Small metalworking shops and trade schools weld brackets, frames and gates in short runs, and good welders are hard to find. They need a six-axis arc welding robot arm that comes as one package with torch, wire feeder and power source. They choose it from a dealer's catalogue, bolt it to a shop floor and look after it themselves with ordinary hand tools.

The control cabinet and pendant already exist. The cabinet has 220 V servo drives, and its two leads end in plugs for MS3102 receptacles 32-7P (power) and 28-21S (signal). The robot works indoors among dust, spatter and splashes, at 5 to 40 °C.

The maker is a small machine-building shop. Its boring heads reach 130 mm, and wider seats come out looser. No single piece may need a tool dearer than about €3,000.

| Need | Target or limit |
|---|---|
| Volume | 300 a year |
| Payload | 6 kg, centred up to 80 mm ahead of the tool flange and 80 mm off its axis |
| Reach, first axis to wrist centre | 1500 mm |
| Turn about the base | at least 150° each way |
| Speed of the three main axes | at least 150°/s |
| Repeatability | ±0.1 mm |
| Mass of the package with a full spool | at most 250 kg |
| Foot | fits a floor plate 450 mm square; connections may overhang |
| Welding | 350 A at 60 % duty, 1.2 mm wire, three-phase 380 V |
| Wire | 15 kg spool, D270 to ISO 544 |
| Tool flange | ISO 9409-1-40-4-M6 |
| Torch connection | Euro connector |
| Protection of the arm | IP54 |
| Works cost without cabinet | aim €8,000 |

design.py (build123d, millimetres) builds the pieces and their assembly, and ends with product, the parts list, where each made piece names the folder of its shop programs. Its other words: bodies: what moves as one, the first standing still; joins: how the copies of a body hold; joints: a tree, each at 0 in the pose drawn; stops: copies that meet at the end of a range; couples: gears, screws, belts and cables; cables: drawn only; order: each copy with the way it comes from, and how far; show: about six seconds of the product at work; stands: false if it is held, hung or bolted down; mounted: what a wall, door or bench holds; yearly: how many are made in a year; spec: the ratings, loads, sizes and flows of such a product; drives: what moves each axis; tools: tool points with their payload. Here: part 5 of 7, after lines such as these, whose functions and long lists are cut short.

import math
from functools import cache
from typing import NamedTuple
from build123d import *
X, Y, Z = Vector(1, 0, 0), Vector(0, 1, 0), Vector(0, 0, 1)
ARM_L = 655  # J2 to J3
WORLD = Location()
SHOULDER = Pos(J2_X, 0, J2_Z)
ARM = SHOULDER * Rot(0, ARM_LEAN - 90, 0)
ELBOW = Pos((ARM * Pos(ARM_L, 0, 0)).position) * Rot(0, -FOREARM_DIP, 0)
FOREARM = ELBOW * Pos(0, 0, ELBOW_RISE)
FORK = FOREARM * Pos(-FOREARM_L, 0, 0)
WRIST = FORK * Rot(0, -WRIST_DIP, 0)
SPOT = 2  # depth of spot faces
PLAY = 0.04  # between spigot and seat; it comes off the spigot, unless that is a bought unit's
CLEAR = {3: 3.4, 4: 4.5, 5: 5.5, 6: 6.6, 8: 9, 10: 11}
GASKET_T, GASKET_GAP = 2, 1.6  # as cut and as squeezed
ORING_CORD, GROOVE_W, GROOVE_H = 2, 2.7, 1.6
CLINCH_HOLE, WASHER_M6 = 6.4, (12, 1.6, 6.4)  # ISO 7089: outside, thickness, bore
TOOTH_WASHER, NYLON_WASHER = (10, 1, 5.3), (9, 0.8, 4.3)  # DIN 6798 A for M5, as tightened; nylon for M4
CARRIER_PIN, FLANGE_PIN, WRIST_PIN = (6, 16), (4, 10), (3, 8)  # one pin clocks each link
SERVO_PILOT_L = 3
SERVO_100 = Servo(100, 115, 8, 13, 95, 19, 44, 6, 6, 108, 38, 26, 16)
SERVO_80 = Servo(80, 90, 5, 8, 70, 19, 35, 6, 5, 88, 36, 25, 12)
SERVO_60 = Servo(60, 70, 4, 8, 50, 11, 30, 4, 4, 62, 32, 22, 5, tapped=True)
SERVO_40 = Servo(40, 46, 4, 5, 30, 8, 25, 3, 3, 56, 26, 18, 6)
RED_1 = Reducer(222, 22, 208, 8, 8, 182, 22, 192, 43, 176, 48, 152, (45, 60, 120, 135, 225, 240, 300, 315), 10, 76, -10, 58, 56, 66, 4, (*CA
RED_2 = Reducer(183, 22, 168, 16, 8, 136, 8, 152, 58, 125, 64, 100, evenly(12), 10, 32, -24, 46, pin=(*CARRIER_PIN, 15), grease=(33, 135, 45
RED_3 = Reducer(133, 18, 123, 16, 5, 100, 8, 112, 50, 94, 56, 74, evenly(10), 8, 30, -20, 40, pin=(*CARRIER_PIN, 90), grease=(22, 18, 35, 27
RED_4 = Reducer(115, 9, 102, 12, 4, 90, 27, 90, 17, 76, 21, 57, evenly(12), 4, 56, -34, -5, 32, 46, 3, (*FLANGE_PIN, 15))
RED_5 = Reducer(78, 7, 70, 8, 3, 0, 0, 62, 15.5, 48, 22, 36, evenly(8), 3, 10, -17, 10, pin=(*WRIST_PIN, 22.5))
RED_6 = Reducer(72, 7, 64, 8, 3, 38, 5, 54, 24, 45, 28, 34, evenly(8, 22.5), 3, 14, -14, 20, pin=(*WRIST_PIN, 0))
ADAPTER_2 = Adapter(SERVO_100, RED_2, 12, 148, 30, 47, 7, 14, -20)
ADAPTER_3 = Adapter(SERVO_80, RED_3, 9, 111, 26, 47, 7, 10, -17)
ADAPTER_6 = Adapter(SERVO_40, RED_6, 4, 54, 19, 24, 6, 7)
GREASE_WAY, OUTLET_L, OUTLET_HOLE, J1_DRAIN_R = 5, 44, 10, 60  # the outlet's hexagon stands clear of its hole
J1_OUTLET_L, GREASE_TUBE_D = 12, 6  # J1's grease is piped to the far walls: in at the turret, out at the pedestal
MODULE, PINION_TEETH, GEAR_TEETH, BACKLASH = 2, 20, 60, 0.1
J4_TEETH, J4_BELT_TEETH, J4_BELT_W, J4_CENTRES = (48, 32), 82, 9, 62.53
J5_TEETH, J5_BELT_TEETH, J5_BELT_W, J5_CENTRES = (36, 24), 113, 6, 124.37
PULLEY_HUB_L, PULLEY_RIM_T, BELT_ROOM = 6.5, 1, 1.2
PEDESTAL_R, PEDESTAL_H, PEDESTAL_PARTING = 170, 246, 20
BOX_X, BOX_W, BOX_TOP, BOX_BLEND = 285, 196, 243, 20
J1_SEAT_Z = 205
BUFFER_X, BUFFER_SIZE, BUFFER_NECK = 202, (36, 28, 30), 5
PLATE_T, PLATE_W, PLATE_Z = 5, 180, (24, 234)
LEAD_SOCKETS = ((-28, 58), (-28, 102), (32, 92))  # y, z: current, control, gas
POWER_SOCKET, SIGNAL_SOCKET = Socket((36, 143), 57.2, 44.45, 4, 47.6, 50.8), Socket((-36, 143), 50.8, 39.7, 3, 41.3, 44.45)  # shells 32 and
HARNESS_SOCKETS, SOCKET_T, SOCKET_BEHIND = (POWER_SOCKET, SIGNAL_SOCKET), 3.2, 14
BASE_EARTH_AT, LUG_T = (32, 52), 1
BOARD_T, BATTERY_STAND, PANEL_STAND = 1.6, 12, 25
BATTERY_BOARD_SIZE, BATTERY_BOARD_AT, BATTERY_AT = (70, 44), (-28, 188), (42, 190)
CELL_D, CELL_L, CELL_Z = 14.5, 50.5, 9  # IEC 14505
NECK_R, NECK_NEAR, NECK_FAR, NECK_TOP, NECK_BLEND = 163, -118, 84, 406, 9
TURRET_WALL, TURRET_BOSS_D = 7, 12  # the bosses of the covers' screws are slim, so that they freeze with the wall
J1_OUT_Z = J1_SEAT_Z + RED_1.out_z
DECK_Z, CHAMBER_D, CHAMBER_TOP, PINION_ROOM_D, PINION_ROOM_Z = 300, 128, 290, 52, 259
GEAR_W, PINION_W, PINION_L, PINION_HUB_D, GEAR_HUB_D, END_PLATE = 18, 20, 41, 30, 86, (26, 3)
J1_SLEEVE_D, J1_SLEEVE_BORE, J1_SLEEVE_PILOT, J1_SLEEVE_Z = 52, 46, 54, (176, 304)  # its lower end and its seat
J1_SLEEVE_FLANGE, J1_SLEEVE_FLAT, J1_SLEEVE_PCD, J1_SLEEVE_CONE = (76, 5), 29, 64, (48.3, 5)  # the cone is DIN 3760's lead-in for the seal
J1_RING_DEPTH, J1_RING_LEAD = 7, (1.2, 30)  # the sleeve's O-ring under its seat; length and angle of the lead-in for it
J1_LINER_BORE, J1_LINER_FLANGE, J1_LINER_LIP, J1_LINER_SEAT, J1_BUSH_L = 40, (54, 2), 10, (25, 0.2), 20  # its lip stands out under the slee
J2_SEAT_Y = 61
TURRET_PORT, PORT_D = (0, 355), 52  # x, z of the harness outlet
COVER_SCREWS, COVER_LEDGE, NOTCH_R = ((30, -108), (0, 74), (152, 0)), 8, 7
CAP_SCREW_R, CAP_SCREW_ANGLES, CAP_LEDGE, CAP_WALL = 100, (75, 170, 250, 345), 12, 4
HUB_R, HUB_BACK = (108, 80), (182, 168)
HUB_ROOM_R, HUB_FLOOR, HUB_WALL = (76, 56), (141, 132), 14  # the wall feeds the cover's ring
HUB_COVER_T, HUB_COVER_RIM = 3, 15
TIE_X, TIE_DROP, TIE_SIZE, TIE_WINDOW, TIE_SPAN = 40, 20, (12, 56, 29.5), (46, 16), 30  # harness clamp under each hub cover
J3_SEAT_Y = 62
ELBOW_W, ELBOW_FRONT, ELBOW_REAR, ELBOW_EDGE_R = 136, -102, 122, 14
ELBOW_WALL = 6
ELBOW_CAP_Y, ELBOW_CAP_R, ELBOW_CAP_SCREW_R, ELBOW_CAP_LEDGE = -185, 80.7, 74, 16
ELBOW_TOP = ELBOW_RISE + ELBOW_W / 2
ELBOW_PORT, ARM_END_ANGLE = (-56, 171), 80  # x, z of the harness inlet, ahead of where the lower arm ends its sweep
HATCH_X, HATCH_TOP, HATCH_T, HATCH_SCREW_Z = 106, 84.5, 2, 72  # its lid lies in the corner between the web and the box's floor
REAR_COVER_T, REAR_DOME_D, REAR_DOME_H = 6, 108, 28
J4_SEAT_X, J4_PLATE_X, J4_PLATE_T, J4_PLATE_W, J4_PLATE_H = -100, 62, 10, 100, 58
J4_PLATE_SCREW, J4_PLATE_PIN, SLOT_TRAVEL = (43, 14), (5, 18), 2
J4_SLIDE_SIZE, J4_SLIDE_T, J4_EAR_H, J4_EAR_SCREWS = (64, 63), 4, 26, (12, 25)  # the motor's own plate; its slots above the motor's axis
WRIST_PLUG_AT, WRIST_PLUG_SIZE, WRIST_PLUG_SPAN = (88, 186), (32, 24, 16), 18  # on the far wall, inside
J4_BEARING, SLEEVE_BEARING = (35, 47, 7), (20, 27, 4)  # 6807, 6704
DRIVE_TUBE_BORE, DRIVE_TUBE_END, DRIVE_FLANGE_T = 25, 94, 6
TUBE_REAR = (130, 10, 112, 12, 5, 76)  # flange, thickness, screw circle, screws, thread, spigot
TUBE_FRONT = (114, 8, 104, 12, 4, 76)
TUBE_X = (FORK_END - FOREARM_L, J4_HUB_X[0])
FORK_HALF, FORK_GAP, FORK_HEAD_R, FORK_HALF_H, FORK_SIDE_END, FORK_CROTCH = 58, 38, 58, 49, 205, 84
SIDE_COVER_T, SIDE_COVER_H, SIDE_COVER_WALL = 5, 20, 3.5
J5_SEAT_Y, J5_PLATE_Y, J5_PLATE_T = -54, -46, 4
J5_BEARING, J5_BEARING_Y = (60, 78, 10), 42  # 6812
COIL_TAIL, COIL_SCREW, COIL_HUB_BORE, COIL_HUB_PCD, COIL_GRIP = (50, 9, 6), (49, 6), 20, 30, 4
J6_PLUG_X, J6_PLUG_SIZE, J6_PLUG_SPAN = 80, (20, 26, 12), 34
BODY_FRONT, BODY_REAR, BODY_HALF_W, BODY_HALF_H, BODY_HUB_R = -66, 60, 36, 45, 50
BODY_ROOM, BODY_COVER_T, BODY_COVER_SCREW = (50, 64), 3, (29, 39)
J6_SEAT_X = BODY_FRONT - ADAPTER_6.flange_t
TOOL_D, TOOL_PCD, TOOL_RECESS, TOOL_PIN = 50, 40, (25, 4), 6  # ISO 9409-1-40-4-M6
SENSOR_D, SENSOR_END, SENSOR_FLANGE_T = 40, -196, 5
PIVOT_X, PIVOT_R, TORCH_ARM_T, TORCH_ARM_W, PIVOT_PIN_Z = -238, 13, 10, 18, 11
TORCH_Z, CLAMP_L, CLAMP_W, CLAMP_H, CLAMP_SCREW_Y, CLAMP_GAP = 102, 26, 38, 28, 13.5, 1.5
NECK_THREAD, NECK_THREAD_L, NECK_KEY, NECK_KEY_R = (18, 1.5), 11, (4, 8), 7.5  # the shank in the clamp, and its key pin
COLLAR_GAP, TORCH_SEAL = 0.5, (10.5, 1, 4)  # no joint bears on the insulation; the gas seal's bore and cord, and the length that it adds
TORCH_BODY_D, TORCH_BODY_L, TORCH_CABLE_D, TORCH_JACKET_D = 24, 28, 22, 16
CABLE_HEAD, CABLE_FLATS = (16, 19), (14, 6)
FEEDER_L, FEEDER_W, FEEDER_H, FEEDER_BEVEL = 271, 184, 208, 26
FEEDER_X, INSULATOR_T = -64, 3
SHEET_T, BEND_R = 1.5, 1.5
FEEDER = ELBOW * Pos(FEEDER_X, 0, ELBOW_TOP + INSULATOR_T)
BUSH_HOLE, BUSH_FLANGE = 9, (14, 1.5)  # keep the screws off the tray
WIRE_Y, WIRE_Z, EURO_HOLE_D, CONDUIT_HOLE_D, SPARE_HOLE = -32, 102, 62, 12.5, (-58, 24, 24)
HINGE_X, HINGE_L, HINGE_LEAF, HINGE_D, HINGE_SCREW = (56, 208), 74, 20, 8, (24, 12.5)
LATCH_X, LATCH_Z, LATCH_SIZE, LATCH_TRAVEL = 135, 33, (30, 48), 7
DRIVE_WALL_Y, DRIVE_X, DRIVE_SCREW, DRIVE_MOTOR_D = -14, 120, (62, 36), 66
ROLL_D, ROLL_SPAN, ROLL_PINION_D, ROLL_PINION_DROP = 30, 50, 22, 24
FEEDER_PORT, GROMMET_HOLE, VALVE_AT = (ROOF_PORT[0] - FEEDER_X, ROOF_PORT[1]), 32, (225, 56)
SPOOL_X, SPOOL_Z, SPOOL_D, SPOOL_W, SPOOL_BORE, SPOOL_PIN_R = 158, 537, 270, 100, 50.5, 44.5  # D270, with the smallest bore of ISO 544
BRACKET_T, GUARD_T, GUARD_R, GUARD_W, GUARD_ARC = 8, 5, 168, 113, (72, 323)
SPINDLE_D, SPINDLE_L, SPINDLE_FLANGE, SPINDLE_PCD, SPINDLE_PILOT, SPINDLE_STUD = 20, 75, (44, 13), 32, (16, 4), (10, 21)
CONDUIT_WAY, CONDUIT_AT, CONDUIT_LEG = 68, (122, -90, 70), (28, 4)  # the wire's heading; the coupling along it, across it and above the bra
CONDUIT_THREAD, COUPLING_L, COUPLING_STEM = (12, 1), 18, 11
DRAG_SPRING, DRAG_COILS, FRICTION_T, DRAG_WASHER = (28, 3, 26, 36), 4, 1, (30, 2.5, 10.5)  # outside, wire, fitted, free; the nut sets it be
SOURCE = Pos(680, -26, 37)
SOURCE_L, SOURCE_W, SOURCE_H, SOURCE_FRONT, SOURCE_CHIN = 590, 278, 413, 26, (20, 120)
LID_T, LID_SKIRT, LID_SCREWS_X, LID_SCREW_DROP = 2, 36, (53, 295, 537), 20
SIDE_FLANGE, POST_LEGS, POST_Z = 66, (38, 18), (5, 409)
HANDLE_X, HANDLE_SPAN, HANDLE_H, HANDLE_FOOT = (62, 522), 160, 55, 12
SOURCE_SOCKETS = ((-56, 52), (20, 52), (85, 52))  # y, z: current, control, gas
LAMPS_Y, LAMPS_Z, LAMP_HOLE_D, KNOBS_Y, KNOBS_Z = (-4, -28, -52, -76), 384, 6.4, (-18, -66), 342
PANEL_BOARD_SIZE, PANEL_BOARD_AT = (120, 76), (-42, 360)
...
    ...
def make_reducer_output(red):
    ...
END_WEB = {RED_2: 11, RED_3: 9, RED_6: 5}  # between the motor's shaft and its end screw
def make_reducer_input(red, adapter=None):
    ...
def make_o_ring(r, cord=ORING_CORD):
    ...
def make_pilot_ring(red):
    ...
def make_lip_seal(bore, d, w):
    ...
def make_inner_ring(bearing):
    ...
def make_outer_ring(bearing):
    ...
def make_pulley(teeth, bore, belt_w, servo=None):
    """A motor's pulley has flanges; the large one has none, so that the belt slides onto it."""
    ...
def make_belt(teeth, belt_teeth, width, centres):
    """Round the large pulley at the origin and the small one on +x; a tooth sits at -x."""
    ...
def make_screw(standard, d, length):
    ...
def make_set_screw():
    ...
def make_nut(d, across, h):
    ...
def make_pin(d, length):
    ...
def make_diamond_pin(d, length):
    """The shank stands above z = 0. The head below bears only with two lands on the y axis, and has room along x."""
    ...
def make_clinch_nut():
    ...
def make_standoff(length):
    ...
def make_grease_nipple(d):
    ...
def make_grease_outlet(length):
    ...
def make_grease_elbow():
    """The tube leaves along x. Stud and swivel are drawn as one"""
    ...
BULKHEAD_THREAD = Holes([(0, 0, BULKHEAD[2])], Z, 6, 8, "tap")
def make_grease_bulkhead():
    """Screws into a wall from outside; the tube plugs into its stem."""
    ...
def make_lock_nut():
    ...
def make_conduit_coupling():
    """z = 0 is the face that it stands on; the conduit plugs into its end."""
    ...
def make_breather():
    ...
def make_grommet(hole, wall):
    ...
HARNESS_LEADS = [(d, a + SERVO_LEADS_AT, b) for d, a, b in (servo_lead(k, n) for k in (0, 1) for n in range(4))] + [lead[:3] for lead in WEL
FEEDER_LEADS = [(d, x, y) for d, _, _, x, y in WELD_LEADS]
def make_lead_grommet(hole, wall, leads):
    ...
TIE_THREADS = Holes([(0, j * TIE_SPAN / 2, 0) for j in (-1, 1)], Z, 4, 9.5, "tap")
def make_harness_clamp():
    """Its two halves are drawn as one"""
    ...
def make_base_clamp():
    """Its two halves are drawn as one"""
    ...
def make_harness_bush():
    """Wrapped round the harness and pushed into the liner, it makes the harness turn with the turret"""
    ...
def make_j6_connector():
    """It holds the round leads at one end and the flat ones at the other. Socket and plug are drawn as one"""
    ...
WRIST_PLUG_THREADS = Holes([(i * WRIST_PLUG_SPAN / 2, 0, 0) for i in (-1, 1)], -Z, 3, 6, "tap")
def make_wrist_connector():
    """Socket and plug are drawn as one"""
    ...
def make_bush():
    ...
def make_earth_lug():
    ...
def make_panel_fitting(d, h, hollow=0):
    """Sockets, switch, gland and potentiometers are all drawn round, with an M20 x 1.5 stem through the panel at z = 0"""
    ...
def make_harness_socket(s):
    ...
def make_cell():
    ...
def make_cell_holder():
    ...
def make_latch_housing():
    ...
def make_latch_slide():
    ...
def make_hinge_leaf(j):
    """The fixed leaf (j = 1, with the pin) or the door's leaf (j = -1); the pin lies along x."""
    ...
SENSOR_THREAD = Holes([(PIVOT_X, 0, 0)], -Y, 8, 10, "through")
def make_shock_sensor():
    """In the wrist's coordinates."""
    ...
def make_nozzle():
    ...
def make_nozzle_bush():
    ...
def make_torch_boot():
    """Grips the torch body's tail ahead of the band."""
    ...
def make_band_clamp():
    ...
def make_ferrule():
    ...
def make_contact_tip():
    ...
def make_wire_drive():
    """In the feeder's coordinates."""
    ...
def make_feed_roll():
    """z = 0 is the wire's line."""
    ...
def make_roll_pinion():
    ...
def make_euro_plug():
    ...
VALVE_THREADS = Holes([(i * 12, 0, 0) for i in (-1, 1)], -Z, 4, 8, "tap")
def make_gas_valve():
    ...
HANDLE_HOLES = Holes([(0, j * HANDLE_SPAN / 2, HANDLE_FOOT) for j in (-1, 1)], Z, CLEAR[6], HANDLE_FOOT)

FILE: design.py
@cache
def make_fan_guard():
    """Its wires are drawn square"""
    with BuildPart() as guard:
        with BuildSketch():
            for angle in (45, 135):
                Rectangle(FAN_SPAN * math.sqrt(2), FAN_WIRE, rotation=angle)
            with GridLocations(FAN_SPAN, FAN_SPAN, 2, 2):
                Circle(CLEAR[4] / 2 + FAN_WIRE)
                Circle(CLEAR[4] / 2, mode=Mode.SUBTRACT)
        extrude(amount=FAN_WIRE)
        for d in range(FAN_HOLE, 0, -15):
            with Locations((0, 0, FAN_WIRE / 2)):
                add(disc(d, FAN_WIRE, d - 2 * FAN_WIRE))
    return guard.part


def make_lamp():
    r, behind = LAMP_HOLE_D / 2 - 0.1, -SHEET_T - 0.05
    with BuildPart() as lamp:
        turned([(0, -5), (r, -5), (r + 0.45, behind), (r, behind), (r, 0), (4, 0), (4, 1), (2.5, 1), (2.5, 5.5, 2.4), (0, 5.5)])
        with Locations((0, 0, -7)):
            with GridLocations(2.54, 1, 2, 1):
                Box(0.5, 0.5, 4)
    return lamp.part


# ---------------------------------------------------------------- where the units sit
def on(way, at):
    return facing(way, at).location


J1_CASE = Pos(0, 0, J1_SEAT_Z)
J1_SLEEVE = Pos(0, 0, J1_SLEEVE_Z[1])
J1_LINER = J1_SLEEVE * Pos(0, 0, J1_SLEEVE_FLANGE[1])
RISER_TOP = J1_LINER.position.Z + J1_LINER_FLANGE[1]
J1_GEAR = Pos(0, 0, J1_SEAT_Z + RED_1.in_to - GEAR_RECESS)
J1_MOTOR = on(-Z, J1_MOTOR_AT)
J1_ROTOR = J1_MOTOR * Rot(0, 0, 180 / PINION_TEETH)
J1_PINION = J1_ROTOR * Pos(0, 0, SERVO_PILOT_L + 1)
J2_CASE, J2_OUT = on(Y, on_shoulder(J2_SEAT_Y)), ARM * on(Y, (0, J2_SEAT_Y, 0))
J2_MOTOR = J2_CASE * Pos(0, 0, -ADAPTER_2.length)
J3_CASE, J3_OUT = ELBOW * on(Y, (0, J3_SEAT_Y, 0)) * Rot(0, 0, 180), ARM * on(Y, (ARM_L, J3_SEAT_Y, 0))
J3_MOTOR = J3_CASE * Pos(0, 0, -ADAPTER_3.length)
J4_CASE = FOREARM * on(-X, (J4_SEAT_X, 0, 0))
J4_HUB = J4_CASE * Pos(0, 0, RED_4.out_z)
J4_SLEEVE, SLEEVE_SUPPORT = J4_HUB * Pos(0, 0, J4_HUB_WEB), FOREARM * on(X, (SLEEVE_BEARING_X, 0, 0))
J4_PLATE = FOREARM * on(X, (J4_PLATE_X, 0, 0))
J4_SLIDE, SHROUD = J4_PLATE * Pos(0, -J4_CENTRES, 0), J4_PLATE * Rot(0, 180, 0)
J4_MOTOR = J4_SLIDE * Rot(0, 0, 90)
J4_PULLEYS = J4_PLATE * Pos(0, 0, J4_PLATE_T + 1) * Rot(0, 0, -90)  # x runs to the motor
J4_SMALL = J4_PULLEYS * Pos(J4_CENTRES, 0, 0) * Rot(0, 0, 180 / J4_TEETH[1])
J4_ROTOR = J4_SMALL * Pos(0, 0, -J4_PLATE_T - 1)
DRIVE_TUBE = FOREARM * on(X, (DRIVE_TUBE_X, 0, 0))
TUBE = FOREARM * on(X, (TUBE_X[0], 0, 0))
J5_CASE, J5_OUT = FORK * on(Y, (0, J5_SEAT_Y, 0)), WRIST * on(Y, (0, J5_SEAT_Y, 0))
J5_MOTOR = FORK * on(-Y, (J5_CENTRES, J5_PLATE_Y, 0))
J5_PULLEYS = FORK * on(-Y, (0, J5_SEAT_Y - 3, 0))
HALF_TURN = Rot(0, 0, 180)
J5_SMALL = J5_PULLEYS * Pos(J5_CENTRES, 0, 0) * Rot(0, 0, 180 / J5_TEETH[1])
J5_ROTOR = J5_MOTOR * Rot(0, 0, 180 / J5_TEETH[1])
J5_SUPPORT, TRUNNION = FORK * on(Y, (0, J5_BEARING_Y, 0)), WRIST * on(Y, (0, BODY_HALF_W, 0))
COIL, COIL_HUB = FORK * on(Y, (0, FORK_HALF, 0)), WRIST * on(Y, (0, FORK_HALF - COIL_HUB_DROP, 0))
J6_PLUG = COIL * Pos(J6_PLUG_X, 0, 0)
J6_PLANE = on(-X, (J6_SEAT_X, 0, 0)) * Rot(0, 0, 180)

J6_CASE = WRIST * J6_PLANE
J6_ROTOR = J6_CASE * Pos(0, 0, -ADAPTER_6.length)
J6_MOTOR = J6_ROTOR * Rot(0, 0, 90)
TOOL = J6_CASE * Pos(0, 0, RED_6.out_z)
MOUNT = TOOL * Pos(0, 0, TOOL_T)
PIVOT = WRIST * Pos(PIVOT_X, 0, 0)
NEAR_COVER, FAR_COVER = FORK * Pos(0, -FORK_HALF, 0), FORK * Pos(0, FORK_HALF, 0) * Rot(180, 0, 0)
REAR_COVER = FOREARM * Pos(ELBOW_REAR, 0, 0)
ELBOW_INLET = ELBOW * on(-Y, (ELBOW_PORT[0], ELBOW_W / 2 - ELBOW_WALL, ELBOW_PORT[1])) * Rot(0, 0, ARM_END_ANGLE)  # the flat bundle lies along the arm's last place
WRIST_PLUG = ELBOW * on(-Y, (WRIST_PLUG_AT[0], ELBOW_W / 2 - ELBOW_WALL, WRIST_PLUG_AT[1]))
HUB_COVERS = [ARM * on(Y, (x, y, 0)) for x, y in zip((0, ARM_L), HUB_BACK)]
HARNESS_CLAMPS = [place * Pos(x, 0, 0) for place, x in zip(HUB_COVERS, (TIE_X, -TIE_X))]
PLATE, PLATE_FACE = on(X, (BOX_X + GASKET_GAP, 0, PLATE_MID)), BOX_X + GASKET_GAP + PLATE_T
BUFFER = Pos(BUFFER_X, 0, PEDESTAL_H)
# Each earth lug lies on a serrated washer that bites through the coat: on the connector plate, on the pedestal, and between two nuts on the power source's stud.
EARTH_SEATS = [PLATE * on(-Z, PLATE_TAPS["earth"].points[0]) * HALF_TURN, on(X, PEDESTAL_CUTS["earth thread"].points[0]) * HALF_TURN]
SOURCE_STUD = SOURCE * on(-X, (SOURCE_REAR, *SOURCE_EARTH_AT)) * HALF_TURN
STUD_SEATS = [SOURCE_STUD * Pos(0, 0, SHEET_T + k * (TOOTH_WASHER[1] + NUT_M5[2])) for k in (0, 1)]
PLATE_LUG, PEDESTAL_LUG, SOURCE_LUG = [seat * Pos(0, 0, TOOTH_WASHER[1]) for seat in (*EARTH_SEATS, STUD_SEATS[1])]
BATTERY_BOARD = PLATE * on(-Z, (BATTERY_BOARD_AT[0], BATTERY_BOARD_AT[1] - PLATE_MID, PLATE_T - BATTERY_STAND))
BATTERY = PLATE * on(-Z, (BATTERY_AT[0], BATTERY_AT[1] - PLATE_MID, 0)) * Rot(0, 0, 90)
LATCH = FEEDER * on(-Y, (LATCH_X, -FEEDER_HALF, LATCH_Z))
HINGES = [FEEDER * Pos(x, 0, FEEDER_H + HINGE_D / 2) for x in HINGE_X]
ROLLS = [FEEDER * on(-Y, (DRIVE_X + i * ROLL_SPAN / 2, WIRE_Y, WIRE_Z - ROLL_D / 2 - 0.5)) for i in (-1, 1)]
ROLL_PINION = FEEDER * on(-Y, (DRIVE_X, WIRE_Y, WIRE_Z - ROLL_PINION_DROP))
EURO_PLUG = FEEDER * on(-X, (4, WIRE_Y, WIRE_Z))
VALVE = FEEDER * Pos(*VALVE_AT, SHEET_T)
SPOOL_HUB = SPOOL * Pos(0, 0, HUB_Z)
COUPLINGS = [SPOOL * CONDUIT_BRACKET * on(X, CONDUIT_AT), FEEDER * on(X, (FEEDER_L, WIRE_Y, WIRE_Z))]
PANEL_BOARD = SOURCE * on(X, (SOURCE_FRONT + PANEL_STAND, *PANEL_BOARD_AT))
FANS = [SOURCE * on(-X, (SOURCE_REAR - SHEET_T, 0, z)) for z in FANS_Z]
HANDLES = [SOURCE * Pos(x, 0, LID_TOP) for x in HANDLE_X]
SUPPLY = SOURCE * on(-X, (SOURCE_REAR - SHEET_T, 0, SUPPLY_Z))
FUSES = SOURCE * on(-X, (SOURCE_REAR - SHEET_T, *FUSES_AT))
CONTACTOR = SOURCE * on(-X, (SOURCE_REAR - SHEET_T, *CONTACTOR_AT))
POSTS = [SOURCE * Pos(x, j * (SIDE_Y - SHEET_T), sum(POST_Z) / 2) * Rot(180 * (j > 0), 0, 0) * Rot(0, 180 * (i > 0), 0)
         for j in (-1, 1) for i, x in ((-1, SOURCE_FRONT + SHEET_T), (1, SOURCE_REAR - SHEET_T))]
BELT_Z = PULLEY_HUB_L + PULLEY_RIM_T + BELT_ROOM / 2


def on_front(y, z):
    return SOURCE * on(-X, (SOURCE_FRONT, y, z))


def on_rear(y, z):
    return SOURCE * on(X, (SOURCE_REAR, y, z))


def nut_behind(place, t):
    return place * Pos(0, 0, -t) * Rot(180, 0, 0)


def places(frame, points, way, lift=0):
    return [frame * on(way, Vector(p) + way * lift) for p in points]


def case_screws(frame, red):
    return places(frame, ring((0, 0, red.flange_t), Z, red.pcd, case_angles(red)), Z)


def motor_screws(frame, servo):
    return places(frame, servo_holes(servo).points, -Z, servo.flange_t)


def end_screw(frame, adapter):
    return [frame * Pos(0, 0, adapter.servo.shaft_l - adapter.length + END_WEB[adapter.reducer])]


def dowel(frame, pin, pcd, angle, shank=Z):
    """A diamond pin that stands half in the face at frame's z = 0; its lands look along the circle, so that it clocks and the spigot centres."""
    return frame * Rot(0, 0, angle) * on(shank, (pcd / 2, 0, 0)) * make_diamond_pin(*pin[:2])


def output_dowel(frame, red):
    return dowel(frame * Pos(0, 0, red.out_z), red.pin, red.out_pcd, red.pin[2])


def set_screw(frame, reach):
    return frame * on(X, (reach + 5, 0, PULLEY_HUB_L / 2))


BASE_SOCKETS = [PLATE * Pos(y, z - PLATE_MID, PLATE_T) for y, z in LEAD_SOCKETS]
FRONT_SOCKETS, KNOBS = [on_front(*at) for at in SOURCE_SOCKETS], [on_front(y, KNOBS_Z) for y in KNOBS_Y]
SOCKET_PAIRS = list(zip(BASE_SOCKETS, FRONT_SOCKETS))  # current, control, gas
LID_NUTS = [places(SOURCE, [p], Y * -j, LID_T + SHEET_T * (1 if k == 1 else 2))[0] for j in (-1, 1) for k, p in enumerate(lid_screws(j))]  # the end ones in the posts
TURRET_GREASE = TURRET_CUTS["grease ports"].screws(WORLD, 0)  # inlet, and a vent for the first filling; the old grease leaves by the drain under the reducer
GREASE_ELBOWS = [TURRET_GREASE[0] * Rot(0, 0, 90), J1_DRAIN.screws(J1_CASE, 0)[0] * Rot(0, 0, -90)]
BULKHEADS = [TURRET_CUTS["grease inlet"].screws(WORLD, 0)[0], PEDESTAL_CUTS["grease outlet"].screws(WORLD, 0)[0]]
J1_NIPPLE, J1_OUTLET = [BULKHEAD_THREAD.screws(place, 0)[0] for place in BULKHEADS]
ARM_GREASE = [ARM_CUTS[f"{hub} grease inlet"].screws(ARM, 0)[0] for hub in ("shoulder", "elbow")]
GREASE_OUTLETS = [adapter_holes(a)["grease outlet"].screws(case, -PLAY / 2)[0] for a, case in ((ADAPTER_2, J2_CASE), (ADAPTER_3, J3_CASE))]
LID_SEATS = places(SOURCE, lid_screws(-1), -Y) + places(SOURCE, lid_screws(1), Y)
CAP, BUTTON, SUNK = "ISO4762", "ISO7380", "ISO10642"
# Medium thread locker goes on the screws of arm and feeder, and seals those that reach grease; the earth screws and those through acrylic or ABS go in dry.
SCREWS = {  # standard, thread, length, places
    "Buffer screw": (CAP, 6, 25, PEDESTAL_CUTS["buffer screw hole"].screws(WORLD, 0)),
    "Base clamp screw": (BUTTON, 6, 16, PEDESTAL_CUTS["clamp holes"].screws(WORLD, 0)),
    "J1 case screw": (CAP, 8, 35, case_screws(J1_CASE, RED_1)),
    "Centre gear screw": (BUTTON, 4, 25, GEAR_HOLES.screws(J1_GEAR, 0)),
    "J1 carrier screw": (CAP, 10, 60, places(WORLD, J1_BOLTS, Z, DECK_Z - 2 - J1_OUT_Z)),
    "J1 sleeve screw": (CAP, 5, 12, J1_SLEEVE_CUTS["screw holes"].screws(J1_SLEEVE, 0)),
    "Pinion screw": (BUTTON, 6, 16, [J1_PINION * Pos(0, 0, PINION_L + END_PLATE[1])]),
    "J1 motor screw": (CAP, 8, 25, motor_screws(J1_MOTOR, SERVO_100)),
    "J2 motor screw": (CAP, 8, 25, motor_screws(J2_MOTOR, SERVO_100)),
    "J2 input screw": (CAP, 6, 25, end_screw(J2_CASE, ADAPTER_2)),
    "J2 case screw": (CAP, 8, 45, case_screws(J2_CASE, RED_2)),
    "J2 carrier screw": (CAP, 10, 30, out_threads(RED_2).screws(J2_OUT, HUB_FLOOR[0] - SPOT - HUBS[0][2])),
    "J3 motor screw": (CAP, 5, 16, motor_screws(J3_MOTOR, SERVO_80)),
    "J3 input screw": (CAP, 5, 20, end_screw(J3_CASE, ADAPTER_3)),
    "J3 case screw": (CAP, 5, 35, case_screws(J3_CASE, RED_3)),
    "J3 carrier screw": (CAP, 8, 25, out_threads(RED_3).screws(J3_OUT, HUB_FLOOR[1] - SPOT - HUBS[1][2])),
    "J4 motor screw": (CAP, 4, 10, servo_holes(SERVO_60).screws(J4_MOTOR, J4_SLIDE_T)),
    "J4 slide screw": (CAP, 4, 12, ELBOW_CUTS["motor plate threads"].screws(ELBOW, J4_SLIDE_T)),
    "Drive guard screw": (BUTTON, 4, 12, SHROUD_HOLES.screws(SHROUD, 0)),
    "J4 plate screw": (CAP, 5, 18, ELBOW_CUTS["bearing plate threads"].screws(ELBOW, J4_PLATE_T)),
    "Drive tube screw": (CAP, 3, 12, places(DRIVE_TUBE, DRIVE_TUBE_HOLES.points, Z, DRIVE_FLANGE_T)),
    "J4 case screw": (CAP, 4, 16, case_screws(J4_CASE, RED_4)),
    "J4 output screw": (CAP, 4, 14, J4_HUB_HOLES["output screws"].screws(J4_HUB, 0)),
    "J4 sleeve screw": (CAP, 3, 8, J4_SLEEVE_HOLES.screws(J4_SLEEVE, 0)),
    "Wrist connector screw": (BUTTON, 3, 10, WRIST_PLUG_THREADS.screws(WRIST_PLUG, ELBOW_WALL)),
    "Tube screw": (CAP, 5, 20, J4_HUB_HOLES["tube threads"].screws(J4_HUB, TUBE_REAR[1])),
    "Fork screw": (CAP, 4, 16, FORK_CUTS["tube threads"].screws(FORK, TUBE_FRONT[1])),
    "J5 case screw": (CAP, 3, 14, FORK_CUTS["reducer threads"].screws(FORK, RED_5.flange_t)),
    "J5 output screw": (CAP, 3, 14, out_threads(RED_5).screws(J5_OUT, 8)),
    "Trunnion screw": (CAP, 3, 25, TRUNNION_HOLES.screws(TRUNNION, 0)),
    "Coil screw": (CAP, 3, 10, FORK_CUTS["coil threads"].screws(FORK, COIL_GRIP)),
    "Coil hub screw": (CAP, 3, 10, TRUNNION_THREADS.screws(TRUNNION, COIL_GRIP)),
    "J5 motor screw": (CAP, 4, 10, motor_screws(J5_MOTOR, SERVO_40)),
    "J5 plate screw": (CAP, 4, 12, FORK_CUTS["motor plate threads"].screws(FORK, J5_PLATE_T)),
    "J6 motor screw": (CAP, 4, 10, motor_screws(J6_MOTOR, SERVO_40)),
    "J6 input screw": (CAP, 3, 12, end_screw(J6_CASE, ADAPTER_6)),
    "J6 case screw": (CAP, 3, 16, case_screws(J6_CASE, RED_6)),
    "J6 ring screw": (CAP, 2, 6, J6_RING_THREADS.screws(J6_CASE, 0)),
    "Tool flange screw": (CAP, 3, 16, places(TOOL, TOOL_BOLTS, Z, -TOOL_SINK)),
    "Wrist cover screw": (BUTTON, 3, 8, BODY_CUTS["cover threads"].screws(WRIST, BODY_COVER_T)),
    "Side cover screw": (CAP, 3, 8, [p for side in ("near", "far") for p in FORK_CUTS[f"{side} cover threads"].screws(FORK, SIDE_COVER_T - 2)]),
    "Turret cover screw": (CAP, 5, 20, TURRET_CUTS["cover threads"].screws(WORLD, GASKET_GAP + COVER_LEDGE)),
    "Shoulder cap screw": (CAP, 5, 20, TURRET_CUTS["cap threads"].screws(WORLD, CAP_LEDGE)),
    "Elbow cap screw": (CAP, 4, 25, ELBOW_CUTS["cap threads"].screws(ELBOW, ELBOW_CAP_LEDGE)),
    "Rear cover screw": (CAP, 4, 12, ELBOW_CUTS["rear threads"].screws(ELBOW, REAR_COVER_T - 1)),
    "Hatch screw": (BUTTON, 4, 8, ELBOW_CUTS["hatch threads"].screws(ELBOW, HATCH_T)),
    "Hub cover screw": (BUTTON, 4, 10, [p for hub in ("shoulder", "elbow") for p in ARM_CUTS[f"{hub} cover threads"].screws(ARM, HUB_COVER_T)]),
    "Harness clamp screw": (BUTTON, 4, 12, [p for clamp in HARNESS_CLAMPS for p in TIE_THREADS.screws(clamp, HUB_COVER_T)]),
    "Turret vent screw": (BUTTON, 6, 8, TURRET_GREASE[1:]),
    "Plate screw": (BUTTON, 5, 14, PEDESTAL_CUTS["plate threads"].screws(WORLD, GASKET_GAP + PLATE_T)),
    "Socket screw": (CAP, SIGNAL_SOCKET.screw, 8, PLATE_TAPS["signal"].screws(PLATE, SOCKET_T)),
    "Power socket screw": (CAP, POWER_SOCKET.screw, 8, PLATE_TAPS["power"].screws(PLATE, SOCKET_T)),
    "Earth screw": (CAP, 5, 8, [lug * Pos(0, 0, LUG_T) for lug in (PLATE_LUG, PEDESTAL_LUG)]),
    "Battery screw": (CAP, 3, 8, PLATE_TAPS["battery"].screws(PLATE, 3)),
    "Battery board screw": (CAP, 3, 6, [BATTERY_BOARD * Pos(*p, BOARD_T) for p in board_holes(BATTERY_BOARD_SIZE)]),
    "Mount screw": (BUTTON, 6, 14, places(MOUNT, MOUNT_BOLTS, Z, WASHER_M6[1] - MOUNT_SINK)),
    "Sensor screw": (CAP, 4, 14, MOUNT_HOLES["sensor threads"].screws(MOUNT, SENSOR_FLANGE_T)),
    "Pivot screw": (CAP, 8, 20, SENSOR_THREAD.screws(WRIST, TORCH_ARM_T)),
    "Clamp screw": (CAP, 5, 25, TORCH_ARM_CUTS["screw thread"].screws(PIVOT, 0)),
    "Feeder screw": (CAP, 6, 16, ELBOW_CUTS["feeder threads"].screws(ELBOW, INSULATOR_T + SHEET_T + BUSH_FLANGE[1] + WASHER_M6[1])),
    "Hinge screw": (SUNK, 5, 8, [place for j in (1, -1) for place in hinge_holes(j).screws(FEEDER, HINGE_D / 2)]),
    "Wire drive screw": (CAP, 5, 14, DRIVE_HOLES.screws(FEEDER, 8)),
    "Valve screw": (BUTTON, 4, 8, VALVE_THREADS.screws(VALVE, SHEET_T)),
    "Bracket screw": (BUTTON, 6, 16, TURRET_CUTS["bracket threads"].screws(WORLD, BRACKET_T)),
    "Spindle screw": (BUTTON, 5, 20, SPINDLE_THREADS.screws(SPOOL, CONDUIT_LEG[1])),
    "Guard screw": (BUTTON, 4, 12, GUARD_THREADS.screws(SPOOL, GUARD_T + NYLON_WASHER[1])),
    "Module screw": (BUTTON, 5, 10, places(SOURCE, sum(MODULE_SCREWS.values(), []), -Z)),
    "Fan screw": (BUTTON, 4, 12, places(SOURCE, FAN_SCREWS, X, FAN_WIRE)),
    "Supply screw": (BUTTON, 4, 8, places(SOURCE, SUPPLY_SCREWS, X)),
    "Fuse holder screw": (BUTTON, 4, 10, places(SOURCE, FUSES_SCREWS, X)),
    "Contactor screw": (BUTTON, 4, 10, places(SOURCE, CONTACTOR_SCREWS, X)),
    "Panel board screw": (CAP, 3, 6, [PANEL_BOARD * Pos(*p, BOARD_T) for p in board_holes(PANEL_BOARD_SIZE)]),
    "Handle screw": (CAP, 6, 25, [place for handle in HANDLES for place in HANDLE_HOLES.screws(handle, 0)]),
    "Lid screw": (BUTTON, 5, 10, [seat * Pos(0, 0, TOOTH_WASHER[1]) for seat in LID_SEATS]),
}


def screws(name):
    *size, where = SCREWS[name]
    return [place * make_screw(*size) for place in where]


if __name__ == "__main__":
    assembly = Compound(children=[
        WORLD * make_pedestal(),  # Pedestal-1
        BUFFER * make_j1_buffer(),  # J1 buffer-1
        BASE_CLAMP * make_base_clamp(),  # Base clamp-1
        PLATE * Pos(0, 0, -GASKET_GAP) * make_plate_gasket(),  # Plate gasket-1
        PLATE * make_connector_plate(),  # Connector plate-1
        PLATE * Pos(POWER_SOCKET.at[0], POWER_SOCKET.at[1] - PLATE_MID, PLATE_T) * make_harness_socket(POWER_SOCKET),  # Power socket-1
        PLATE * Pos(SIGNAL_SOCKET.at[0], SIGNAL_SOCKET.at[1] - PLATE_MID, PLATE_T) * make_harness_socket(SIGNAL_SOCKET),  # Harness socket-1
        *[place * make_panel_fitting(28, 36) for place in SOCKET_PAIRS[0]],  # Current socket
        *[place * make_panel_fitting(28, 36) for place in SOCKET_PAIRS[1]],  # Control socket
        *[place * make_panel_fitting(28, 36, 4) for place in SOCKET_PAIRS[2]],  # Gas coupling
        *[place * make_earth_lug() for place in (PLATE_LUG, PEDESTAL_LUG, SOURCE_LUG)],  # Earth lug
        *[place * disc(*TOOTH_WASHER) for place in (*EARTH_SEATS, *STUD_SEATS)],  # Earth washer
        *[nut_behind(place, PLATE_T) * make_nut(PANEL_THREAD[0], 24, 5) for place in BASE_SOCKETS],  # Base socket nut
        *[place * make_standoff(BATTERY_STAND) for place in places(PLATE, PLATE_TAPS["standoffs"].points, -Z)],  # Battery board standoff
        BATTERY_BOARD * make_battery_board(),  # Battery board-1
        BATTERY * make_cell_holder(),  # Cell holder-1
        BATTERY * on(-Y, (0, CELL_L / 2, CELL_Z)) * make_cell(),  # Encoder battery-1
        *screws("Buffer screw"),  # Buffer screw
        *screws("Base clamp screw"),  # Base clamp screw
        *screws("Plate screw"),  # Plate screw
        *screws("Socket screw"),  # Socket screw
        *screws("Power socket screw"),  # Power socket screw
        *screws("Earth screw"),  # Earth screw
        *screws("Battery screw"),  # Battery screw
        *screws("Battery board screw"),  # Battery board screw
        J1_CASE * make_reducer_case(RED_1),  # J1 reducer case-1
        J1_CASE * make_reducer_output(RED_1),  # J1 reducer output-1
        J1_CASE * make_reducer_input(RED_1),  # J1 reducer input-1
        J1_CASE * Pos(0, 0, -4) * make_pilot_ring(RED_1),  # J1 case O-ring-1
        J1_CASE * Pos(0, 0, RED_1.out_z - GROOVE_H + ORING_CORD / 2) * make_o_ring(face_ring_r(RED_1)),  # J1 output O-ring-1

        J1_CASE * Pos(0, 0, -RED_1.pilot_l) * make_lip_seal(*J1_SEAL),  # J1 lip seal-1
        J1_GEAR * make_centre_gear(),  # Centre gear-1
        WORLD * make_turret(),  # Turret-1
        J1_SLEEVE * make_j1_sleeve(),  # J1 sleeve-1
        J1_SLEEVE * Pos(0, 0, -J1_RING_DEPTH) * make_o_ring(J1_GROOVE_R + ORING_CORD / 2),  # J1 sleeve O-ring-1
        J1_LINER * make_j1_liner(),  # J1 liner-1
        Pos(0, 0, RISER_TOP - J1_BUSH_L) * make_harness_bush(),  # Harness bush-1
        *[output_dowel(frame, red) for frame, red in ((J1_CASE, RED_1), (J2_OUT, RED_2), (J3_OUT, RED_3))],  # Carrier pin
        J1_MOTOR * make_servo_stator(SERVO_100),  # J1 motor-1
        J1_ROTOR * make_servo_rotor(SERVO_100),  # J1 rotor-1
        J1_MOTOR * make_servo_brake(SERVO_100),  # J1 brake-1
        J1_MOTOR * make_servo_encoder(SERVO_100),  # J1 encoder-1
        J1_PINION * make_pinion(),  # Pinion-1
        J1_PINION * Pos(0, 0, PINION_L) * make_pinion_plate(),  # Pinion plate-1
        J1_MOTOR * Pos(0, 0, J1_PILOT_DEPTH - ORING_CORD / 2) * make_o_ring((SERVO_100.pilot_d - ORING_CORD) / 2),  # J1 motor O-ring-1
        *[place * make_grease_elbow() for place in GREASE_ELBOWS],  # Grease elbow
        *[place * make_grease_bulkhead() for place in BULKHEADS],  # Grease bulkhead
        J1_NIPPLE * make_grease_nipple(6),  # Turret grease nipple-1
        J1_OUTLET * make_grease_outlet(J1_OUTLET_L),  # J1 grease outlet-1
        Pos(0, 0, NECK_TOP) * make_cover_gasket(),  # Cover gasket-1
        WORLD * make_turret_cover(),  # Turret cover-1
        SHOULDER * make_shoulder_cap(),  # Shoulder cap-1
        on(Y, (TURRET_PORT[0], NECK_FAR, TURRET_PORT[1])) * make_lead_grommet(PORT_D, TURRET_WALL, HARNESS_LEADS),  # Turret grommet-1
        *screws("J1 case screw"),  # J1 case screw
        *screws("Centre gear screw"),  # Centre gear screw
        *screws("J1 carrier screw"),  # J1 carrier screw
        *screws("J1 sleeve screw"),  # J1 sleeve screw
        *screws("Pinion screw"),  # Pinion screw
        *screws("J1 motor screw"),  # J1 motor screw
        *screws("Turret cover screw"),  # Turret cover screw
        *screws("Shoulder cap screw"),  # Shoulder cap screw
        *screws("Turret vent screw"),  # Turret vent screw
        J2_MOTOR * make_servo_stator(SERVO_100),  # J2 motor-1
        J2_MOTOR * make_servo_rotor(SERVO_100),  # J2 rotor-1
        J2_MOTOR * make_servo_brake(SERVO_100),  # J2 brake-1
        J2_MOTOR * make_servo_encoder(SERVO_100),  # J2 encoder-1
        J2_CASE * make_reducer_case(RED_2),  # J2 reducer case-1
        J2_OUT * make_reducer_output(RED_2),  # J2 reducer output-1
        J2_CASE * make_reducer_input(RED_2, ADAPTER_2),  # J2 reducer input-1
        J2_CASE * Pos(0, 0, -4) * make_pilot_ring(RED_2),  # J2 case O-ring-1
        J2_OUT * Pos(0, 0, RED_2.out_z - GROOVE_H + ORING_CORD / 2) * make_o_ring(face_ring_r(RED_2)),  # J2 output O-ring-1
        J2_CASE * make_j2_adapter(),  # J2 adapter-1
        J2_CASE * Pos(0, 0, -RED_2.pilot_l - 0.5 - ADAPTER_2.seal_w) * make_lip_seal(RED_2.in_d, ADAPTER_2.seal_d, ADAPTER_2.seal_w),  # J2 lip seal-1
        ARM * make_lower_arm(),  # Lower arm-1
        HUB_COVERS[0] * make_shoulder_hub_cover(),  # Shoulder hub cover-1
        HUB_COVERS[1] * make_elbow_hub_cover(),  # Elbow hub cover-1
        *[place * Pos(0, 0, HUB_COVER_T) * make_grommet(PORT_D, HUB_COVER_T) for place in HUB_COVERS],  # Hub grommet
        *[place * make_grease_nipple(8) for place in ARM_GREASE],  # Arm grease nipple
        *[place * make_grease_outlet(OUTLET_L) for place in GREASE_OUTLETS],  # Grease outlet
        *[place * make_harness_clamp() for place in HARNESS_CLAMPS],  # Harness clamp
        *screws("J2 motor screw"),  # J2 motor screw
        *screws("J2 input screw"),  # J2 input screw
        *screws("J2 case screw"),  # J2 case screw
        *screws("J2 carrier screw"),  # J2 carrier screw
        *screws("Hub cover screw"),  # Hub cover screw
        *screws("Harness clamp screw"),  # Harness clamp screw
        J3_MOTOR * make_servo_stator(SERVO_80),  # J3 motor-1
        J3_MOTOR * make_servo_rotor(SERVO_80),  # J3 rotor-1
        J3_MOTOR * make_servo_brake(SERVO_80),  # J3 brake-1
        J3_MOTOR * make_servo_encoder(SERVO_80),  # J3 encoder-1
        J3_CASE * make_reducer_case(RED_3),  # J3 reducer case-1
        J3_OUT * make_reducer_output(RED_3),  # J3 reducer output-1
        J3_CASE * make_reducer_input(RED_3, ADAPTER_3),  # J3 reducer input-1
        J3_CASE * Pos(0, 0, -4) * make_pilot_ring(RED_3),  # J3 case O-ring-1
        J3_OUT * Pos(0, 0, RED_3.out_z - GROOVE_H + ORING_CORD / 2) * make_o_ring(face_ring_r(RED_3)),  # J3 output O-ring-1
        J3_CASE * make_j3_adapter(),  # J3 adapter-1
        J3_CASE * Pos(0, 0, -RED_3.pilot_l - 0.5 - ADAPTER_3.seal_w) * make_lip_seal(RED_3.in_d, ADAPTER_3.seal_d, ADAPTER_3.seal_w),  # J3 lip seal-1
        ELBOW * make_elbow_housing(),  # Elbow housing-1
        ELBOW * make_elbow_cap(),  # Elbow cap-1
        REAR_COVER * make_rear_cover(),  # Rear cover-1
        ELBOW * Pos(HATCH_X, 0, HATCH_TOP) * make_j4_hatch(),  # J4 hatch-1
        REAR_COVER * on(X, (REAR_DOME_H, *AIR_STUB_AT)) * make_breather(),  # Breather-1
        ELBOW_INLET * make_lead_grommet(PORT_D, ELBOW_WALL, HARNESS_LEADS),  # Elbow grommet-1
        WRIST_PLUG * make_wrist_connector(),  # Wrist connector-1
        *screws("Wrist connector screw"),  # Wrist connector screw
        *screws("J3 motor screw"),  # J3 motor screw
        *screws("J3 input screw"),  # J3 input screw
        *screws("J3 case screw"),  # J3 case screw
        *screws("J3 carrier screw"),  # J3 carrier screw
        *screws("Elbow cap screw"),  # Elbow cap screw
        *screws("Rear cover screw"),  # Rear cover screw
        *screws("Hatch screw"),  # Hatch screw
        J4_MOTOR * make_servo_stator(SERVO_60),  # J4 motor-1
        J4_ROTOR * make_servo_rotor(SERVO_60),  # J4 rotor-1
        J4_MOTOR * make_servo_brake(SERVO_60),  # J4 brake-1
        J4_MOTOR * make_servo_encoder(SERVO_60),  # J4 encoder-1
        J4_CASE * make_reducer_case(RED_4),  # J4 reducer case-1
        J4_CASE * make_reducer_output(RED_4),  # J4 reducer output-1
        J4_CASE * make_reducer_input(RED_4),  # J4 reducer input-1
        J4_SLIDE * make_j4_motor_plate(),  # J4 motor plate-1
        J4_PLATE * make_j4_bearing_plate(),  # J4 bearing plate-1
        SHROUD * make_drive_guard(),  # Drive guard-1
        *[J4_PLATE * Pos(p - Z * J4_PLATE_PIN[1]) * make_pin(*J4_PLATE_PIN) for p in J4_PLATE_PINS],  # J4 plate pin
        DRIVE_TUBE * make_drive_tube(),  # Drive tube-1
        FOREARM * on(X, (J4_BEARING_X, 0, 0)) * make_outer_ring(J4_BEARING),  # J4 bearing outer ring-1
        FOREARM * on(X, (J4_BEARING_X, 0, 0)) * make_inner_ring(J4_BEARING),  # J4 bearing inner ring-1
        J4_PULLEYS * HALF_TURN * make_pulley(J4_TEETH[0], J4_BEARING[0], J4_BELT_W),  # J4 large pulley-1
        J4_SMALL * make_pulley(J4_TEETH[1], SERVO_60.shaft_d, J4_BELT_W, SERVO_60),  # J4 small pulley-1
        J4_PULLEYS * Pos(0, 0, BELT_Z) * make_belt(J4_TEETH, J4_BELT_TEETH, J4_BELT_W, J4_CENTRES),  # J4 belt-1
        set_screw(J4_PULLEYS * HALF_TURN, PULLEY_SEAT_D / 2) * make_set_screw(),  # Set screw-1
        set_screw(J4_SMALL, SERVO_60.shaft_d / 2 + 0.4 * SERVO_60.key) * make_set_screw(),  # Set screw-2
        J4_HUB * make_j4_hub(),  # J4 hub-1
        J4_SLEEVE * make_j4_sleeve(),  # J4 sleeve-1
        SLEEVE_SUPPORT * make_outer_ring(SLEEVE_BEARING),  # Sleeve bearing outer ring-1
        SLEEVE_SUPPORT * make_inner_ring(SLEEVE_BEARING),  # Sleeve bearing inner ring-1
        output_dowel(J4_CASE, RED_4),  # Forearm pin-1
        dowel(TUBE * Pos(0, 0, TUBE_L), FLANGE_PIN, TUBE_REAR[2], 0),  # Forearm pin-2
        dowel(TUBE, FLANGE_PIN, TUBE_FRONT[2], 270, -Z),  # Forearm pin-3
        TUBE * make_forearm_tube(),  # Forearm tube-1
        FORK * make_fork(),  # Fork-1
        *[place * make_side_cover() for place in (NEAR_COVER, FAR_COVER)],  # Side cover
        *screws("J4 motor screw"),  # J4 motor screw
        *screws("J4 plate screw"),  # J4 plate screw
        *screws("J4 slide screw"),  # J4 slide screw
        *screws("Drive guard screw"),  # Drive guard screw
        *screws("Drive tube screw"),  # Drive tube screw
        *screws("J4 case screw"),  # J4 case screw
        *screws("J4 output screw"),  # J4 output screw
        *screws("J4 sleeve screw"),  # J4 sleeve screw
        *screws("Tube screw"),  # Tube screw
        *screws("Fork screw"),  # Fork screw
        *screws("Side cover screw"),  # Side cover screw
        J5_MOTOR * make_servo_stator(SERVO_40),  # J5 motor-1
        J5_ROTOR * make_servo_rotor(SERVO_40),  # J5 rotor-1
        J5_MOTOR * make_servo_brake(SERVO_40),  # J5 brake-1
        J5_MOTOR * make_servo_encoder(SERVO_40),  # J5 encoder-1
        J5_CASE * make_reducer_case(RED_5),  # J5 reducer case-1
        J5_OUT * make_reducer_output(RED_5),  # J5 reducer output-1
        J5_CASE * HALF_TURN * make_reducer_input(RED_5),  # J5 reducer input-1
        J5_MOTOR * make_j5_motor_plate(),  # J5 motor plate-1
        J5_PULLEYS * HALF_TURN * make_pulley(J5_TEETH[0], RED_5.in_d, J5_BELT_W),  # J5 large pulley-1
        J5_SMALL * make_pulley(J5_TEETH[1], SERVO_40.shaft_d, J5_BELT_W, SERVO_40),  # J5 small pulley-1
        J5_PULLEYS * Pos(0, 0, BELT_Z) * make_belt(J5_TEETH, J5_BELT_TEETH, J5_BELT_W, J5_CENTRES),  # J5 belt-1
        set_screw(J5_PULLEYS * HALF_TURN, RED_5.in_d / 2 - 0.5) * make_set_screw(),  # Set screw-3
        set_screw(J5_SMALL, SERVO_40.shaft_d / 2 + 0.4 * SERVO_40.key) * make_set_screw(),  # Set screw-4
        J5_SUPPORT * make_outer_ring(J5_BEARING),  # J5 bearing outer ring-1
        J5_SUPPORT * make_inner_ring(J5_BEARING),  # J5 bearing inner ring-1
        TRUNNION * make_trunnion(),  # Trunnion-1
        COIL * make_coil_cup(),  # Coil cup-1
        COIL_HUB * make_coil_hub(),  # Coil hub-1
        J6_PLUG * make_j6_connector(),  # J6 connector-1
        WRIST * make_wrist_body(),  # Wrist body-1
        WRIST * on(X, (BODY_REAR, 0, 0)) * make_wrist_cover(),  # Wrist cover-1
        *screws("J5 case screw"),  # J5 case screw
        *screws("J5 output screw"),  # J5 output screw
        *screws("Trunnion screw"),  # Trunnion screw
        *screws("Coil screw"),  # Coil screw
        *screws("Coil hub screw"),  # Coil hub screw
        *screws("J5 motor screw"),  # J5 motor screw
        *screws("J5 plate screw"),  # J5 plate screw
        *screws("Wrist cover screw"),  # Wrist cover screw
        J6_MOTOR * make_servo_stator(SERVO_40),  # J6 motor-1
        J6_ROTOR * make_servo_rotor(SERVO_40),  # J6 rotor-1
        J6_MOTOR * make_servo_brake(SERVO_40),  # J6 brake-1
        J6_MOTOR * make_servo_encoder(SERVO_40),  # J6 encoder-1
        J6_CASE * make_reducer_case(RED_6),  # J6 reducer case-1
        J6_CASE * make_reducer_output(RED_6),  # J6 reducer output-1
        J6_CASE * make_reducer_input(RED_6, ADAPTER_6),  # J6 reducer input-1
        J6_CASE * make_j6_adapter(),  # J6 adapter-1
        J6_CASE * Pos(0, 0, -RED_6.pilot_l - 0.5 - ADAPTER_6.seal_w) * make_lip_seal(RED_6.in_d, ADAPTER_6.seal_d, ADAPTER_6.seal_w),  # J6 lip seal-1
        TOOL * make_tool_flange(),  # Tool flange-1
        *[output_dowel(frame, red) for frame, red in ((J5_OUT, RED_5), (J6_CASE, RED_6))],  # Wrist pin
        *screws("J6 motor screw"),  # J6 motor screw
        *screws("J6 input screw"),  # J6 input screw
        *screws("J6 case screw"),  # J6 case screw
        *screws("J6 ring screw"),  # J6 ring screw
        *screws("Tool flange screw"),  # Tool flange screw
        MOUNT * Pos(0, TOOL_PCD / 2, -6) * make_pin(TOOL_PIN, 12),  # Flange pin-1
        MOUNT * make_torch_mount(),  # Torch mount-1
        *[place * disc(*WASHER_M6) for place in places(MOUNT, MOUNT_BOLTS, Z, -MOUNT_SINK)],  # Mount washer
        WRIST * make_shock_sensor(),  # Shock sensor-1
        PIVOT * on(Y, (0, -8, PIVOT_PIN_Z)) * make_pin(4, 16),  # Pivot pin-1
        PIVOT * make_torch_arm(),  # Torch arm-1
        PIVOT * on(-Y, (0, -NECK_KEY_R - 0.1, TORCH_Z)) * make_pin(*NECK_KEY),  # Neck key-1
        NECK * make_torch_neck(),  # Torch neck-1
        NECK * make_neck_insulation(),  # Neck insulation-1
        NECK * make_current_tube(),  # Current tube-1
        TORCH_BODY * make_torch_body(),  # Torch body-1
        CABLE_END * make_cable_end(),  # Cable end-1
        CABLE_END * Pos(0, 0, sum(SEAL_GROOVE) / 2) * make_o_ring(sum(TORCH_SEAL[:2]) / 2, TORCH_SEAL[1]),  # Torch O-ring-1
        CABLE_END * Pos(0, 0, CABLE_HEAD[1]) * make_ferrule(),  # Ferrule-1
        TORCH_BODY_LOCK.screws(TORCH_BODY, NECK_KEY_R + 5.3 - TORCH_BODY_D / 2)[0] * make_set_screw(),  # Set screw-5
        TORCH_BODY * Pos(0, 0, BAND_Z[0]) * make_band_clamp(),  # Band clamp-1
        TORCH_BODY * Pos(0, 0, TORCH_BODY_L) * make_torch_boot(),  # Torch boot-1
        HOLDER * make_tip_holder(),  # Tip holder-1
        HOLDER * Pos(0, 0, HOLDER_L) * make_contact_tip(),  # Contact tip-1
        HOLDER * make_nozzle(),  # Nozzle-1
        HOLDER * make_nozzle_bush(),  # Nozzle bush-1
        *screws("Mount screw"),  # Mount screw
        *screws("Sensor screw"),  # Sensor screw
        *screws("Pivot screw"),  # Pivot screw
        *screws("Clamp screw"),  # Clamp screw
        ELBOW * Pos(0, 0, ELBOW_TOP) * make_insulator(),  # Insulator-1
        FEEDER * make_feeder_tray(),  # Feeder tray-1
        FEEDER * make_feeder_back(),  # Feeder back-1
        FEEDER * make_feeder_door(),  # Feeder door-1
        FEEDER * make_drive_bracket(),  # Drive bracket-1
        *[place * make_hinge_leaf(1) for place in HINGES],  # Fixed hinge leaf
        *[place * make_hinge_leaf(-1) for place in HINGES],  # Door hinge leaf
        LATCH * make_latch_housing(),  # Latch housing-1
        LATCH * make_latch_slide(),  # Latch slide-1
        FEEDER * make_wire_drive(),  # Wire drive-1
        *[place * make_feed_roll() for place in ROLLS],  # Feed roll
        ROLL_PINION * make_roll_pinion(),  # Roll pinion-1
        EURO_PLUG * make_euro_plug(),  # Euro plug-1
        VALVE * make_gas_valve(),  # Gas valve-1
        FEEDER * Pos(*FEEDER_PORT, SHEET_T) * make_lead_grommet(GROMMET_HOLE, SHEET_T, FEEDER_LEADS),  # Feeder grommet-1
        FEEDER * on(-X, (0, *SPARE_HOLE[:2])) * make_grommet(SPARE_HOLE[2], SHEET_T),  # Spare grommet-1
        *[place * make_bush() for place in places(FEEDER, FEEDER_SCREWS, Z, SHEET_T)],  # Feeder bush
        *[place * disc(*WASHER_M6) for place in places(FEEDER, FEEDER_SCREWS, Z, SHEET_T + BUSH_FLANGE[1])],  # Feeder washer
        *[place * make_clinch_nut() for place in places(FEEDER, DRIVE_HOLES.points, Y, DRIVE_WALL_T)],  # Drive nut
        *[place * make_conduit_coupling() for place in COUPLINGS],  # Conduit coupling
        *[nut_behind(place, t) * make_nut(CONDUIT_THREAD[0], 18, 6) for place, t in zip(COUPLINGS, (CONDUIT_LEG[1], SHEET_T))],  # Coupling nut
        *[place * make_clinch_nut() for j in (1, -1) for place in places(FEEDER, hinge_holes(j).points, -Z, SHEET_T)],  # Hinge nut
        *screws("Feeder screw"),  # Feeder screw
        *screws("Hinge screw"),  # Hinge screw
        *screws("Wire drive screw"),  # Wire drive screw
        *screws("Valve screw"),  # Valve screw
        SPOOL * make_spool_bracket(),  # Spool bracket-1
        SPOOL * CONDUIT_BRACKET * make_conduit_bracket(),  # Conduit bracket-1
        SPOOL * Pos(0, 0, BRACKET_T) * make_guard_disc(),  # Guard disc-1
        SPOOL * Pos(0, 0, GUARD_Z) * make_guard_band(),  # Guard band-1
        *[place * disc(*NYLON_WASHER) for place in GUARD_THREADS.screws(SPOOL, GUARD_T)],  # Guard washer
        SPOOL * Pos(0, 0, BRACKET_T) * make_spindle(),  # Spindle-1
        SPOOL * Pos(0, 0, BRACKET_T + SPINDLE_FLANGE[1]) * make_friction_washer(),  # Friction washer-1
        SPOOL_HUB * make_spool_hub(),  # Spool hub-1
        SPOOL_HUB * Pos(0, SPOOL_PIN_R, 0) * make_pin(8, 24),  # Spool pin-1
        SPOOL * Pos(0, 0, SPRING_Z) * make_drag_spring(),  # Drag spring-1
        SPOOL * Pos(0, 0, SPRING_Z + DRAG_SPRING[2]) * disc(*DRAG_WASHER),  # Drag washer-1
        SPOOL * Pos(0, 0, SPRING_Z + DRAG_SPRING[2] + DRAG_WASHER[1]) * make_lock_nut(),  # Drag nut-1
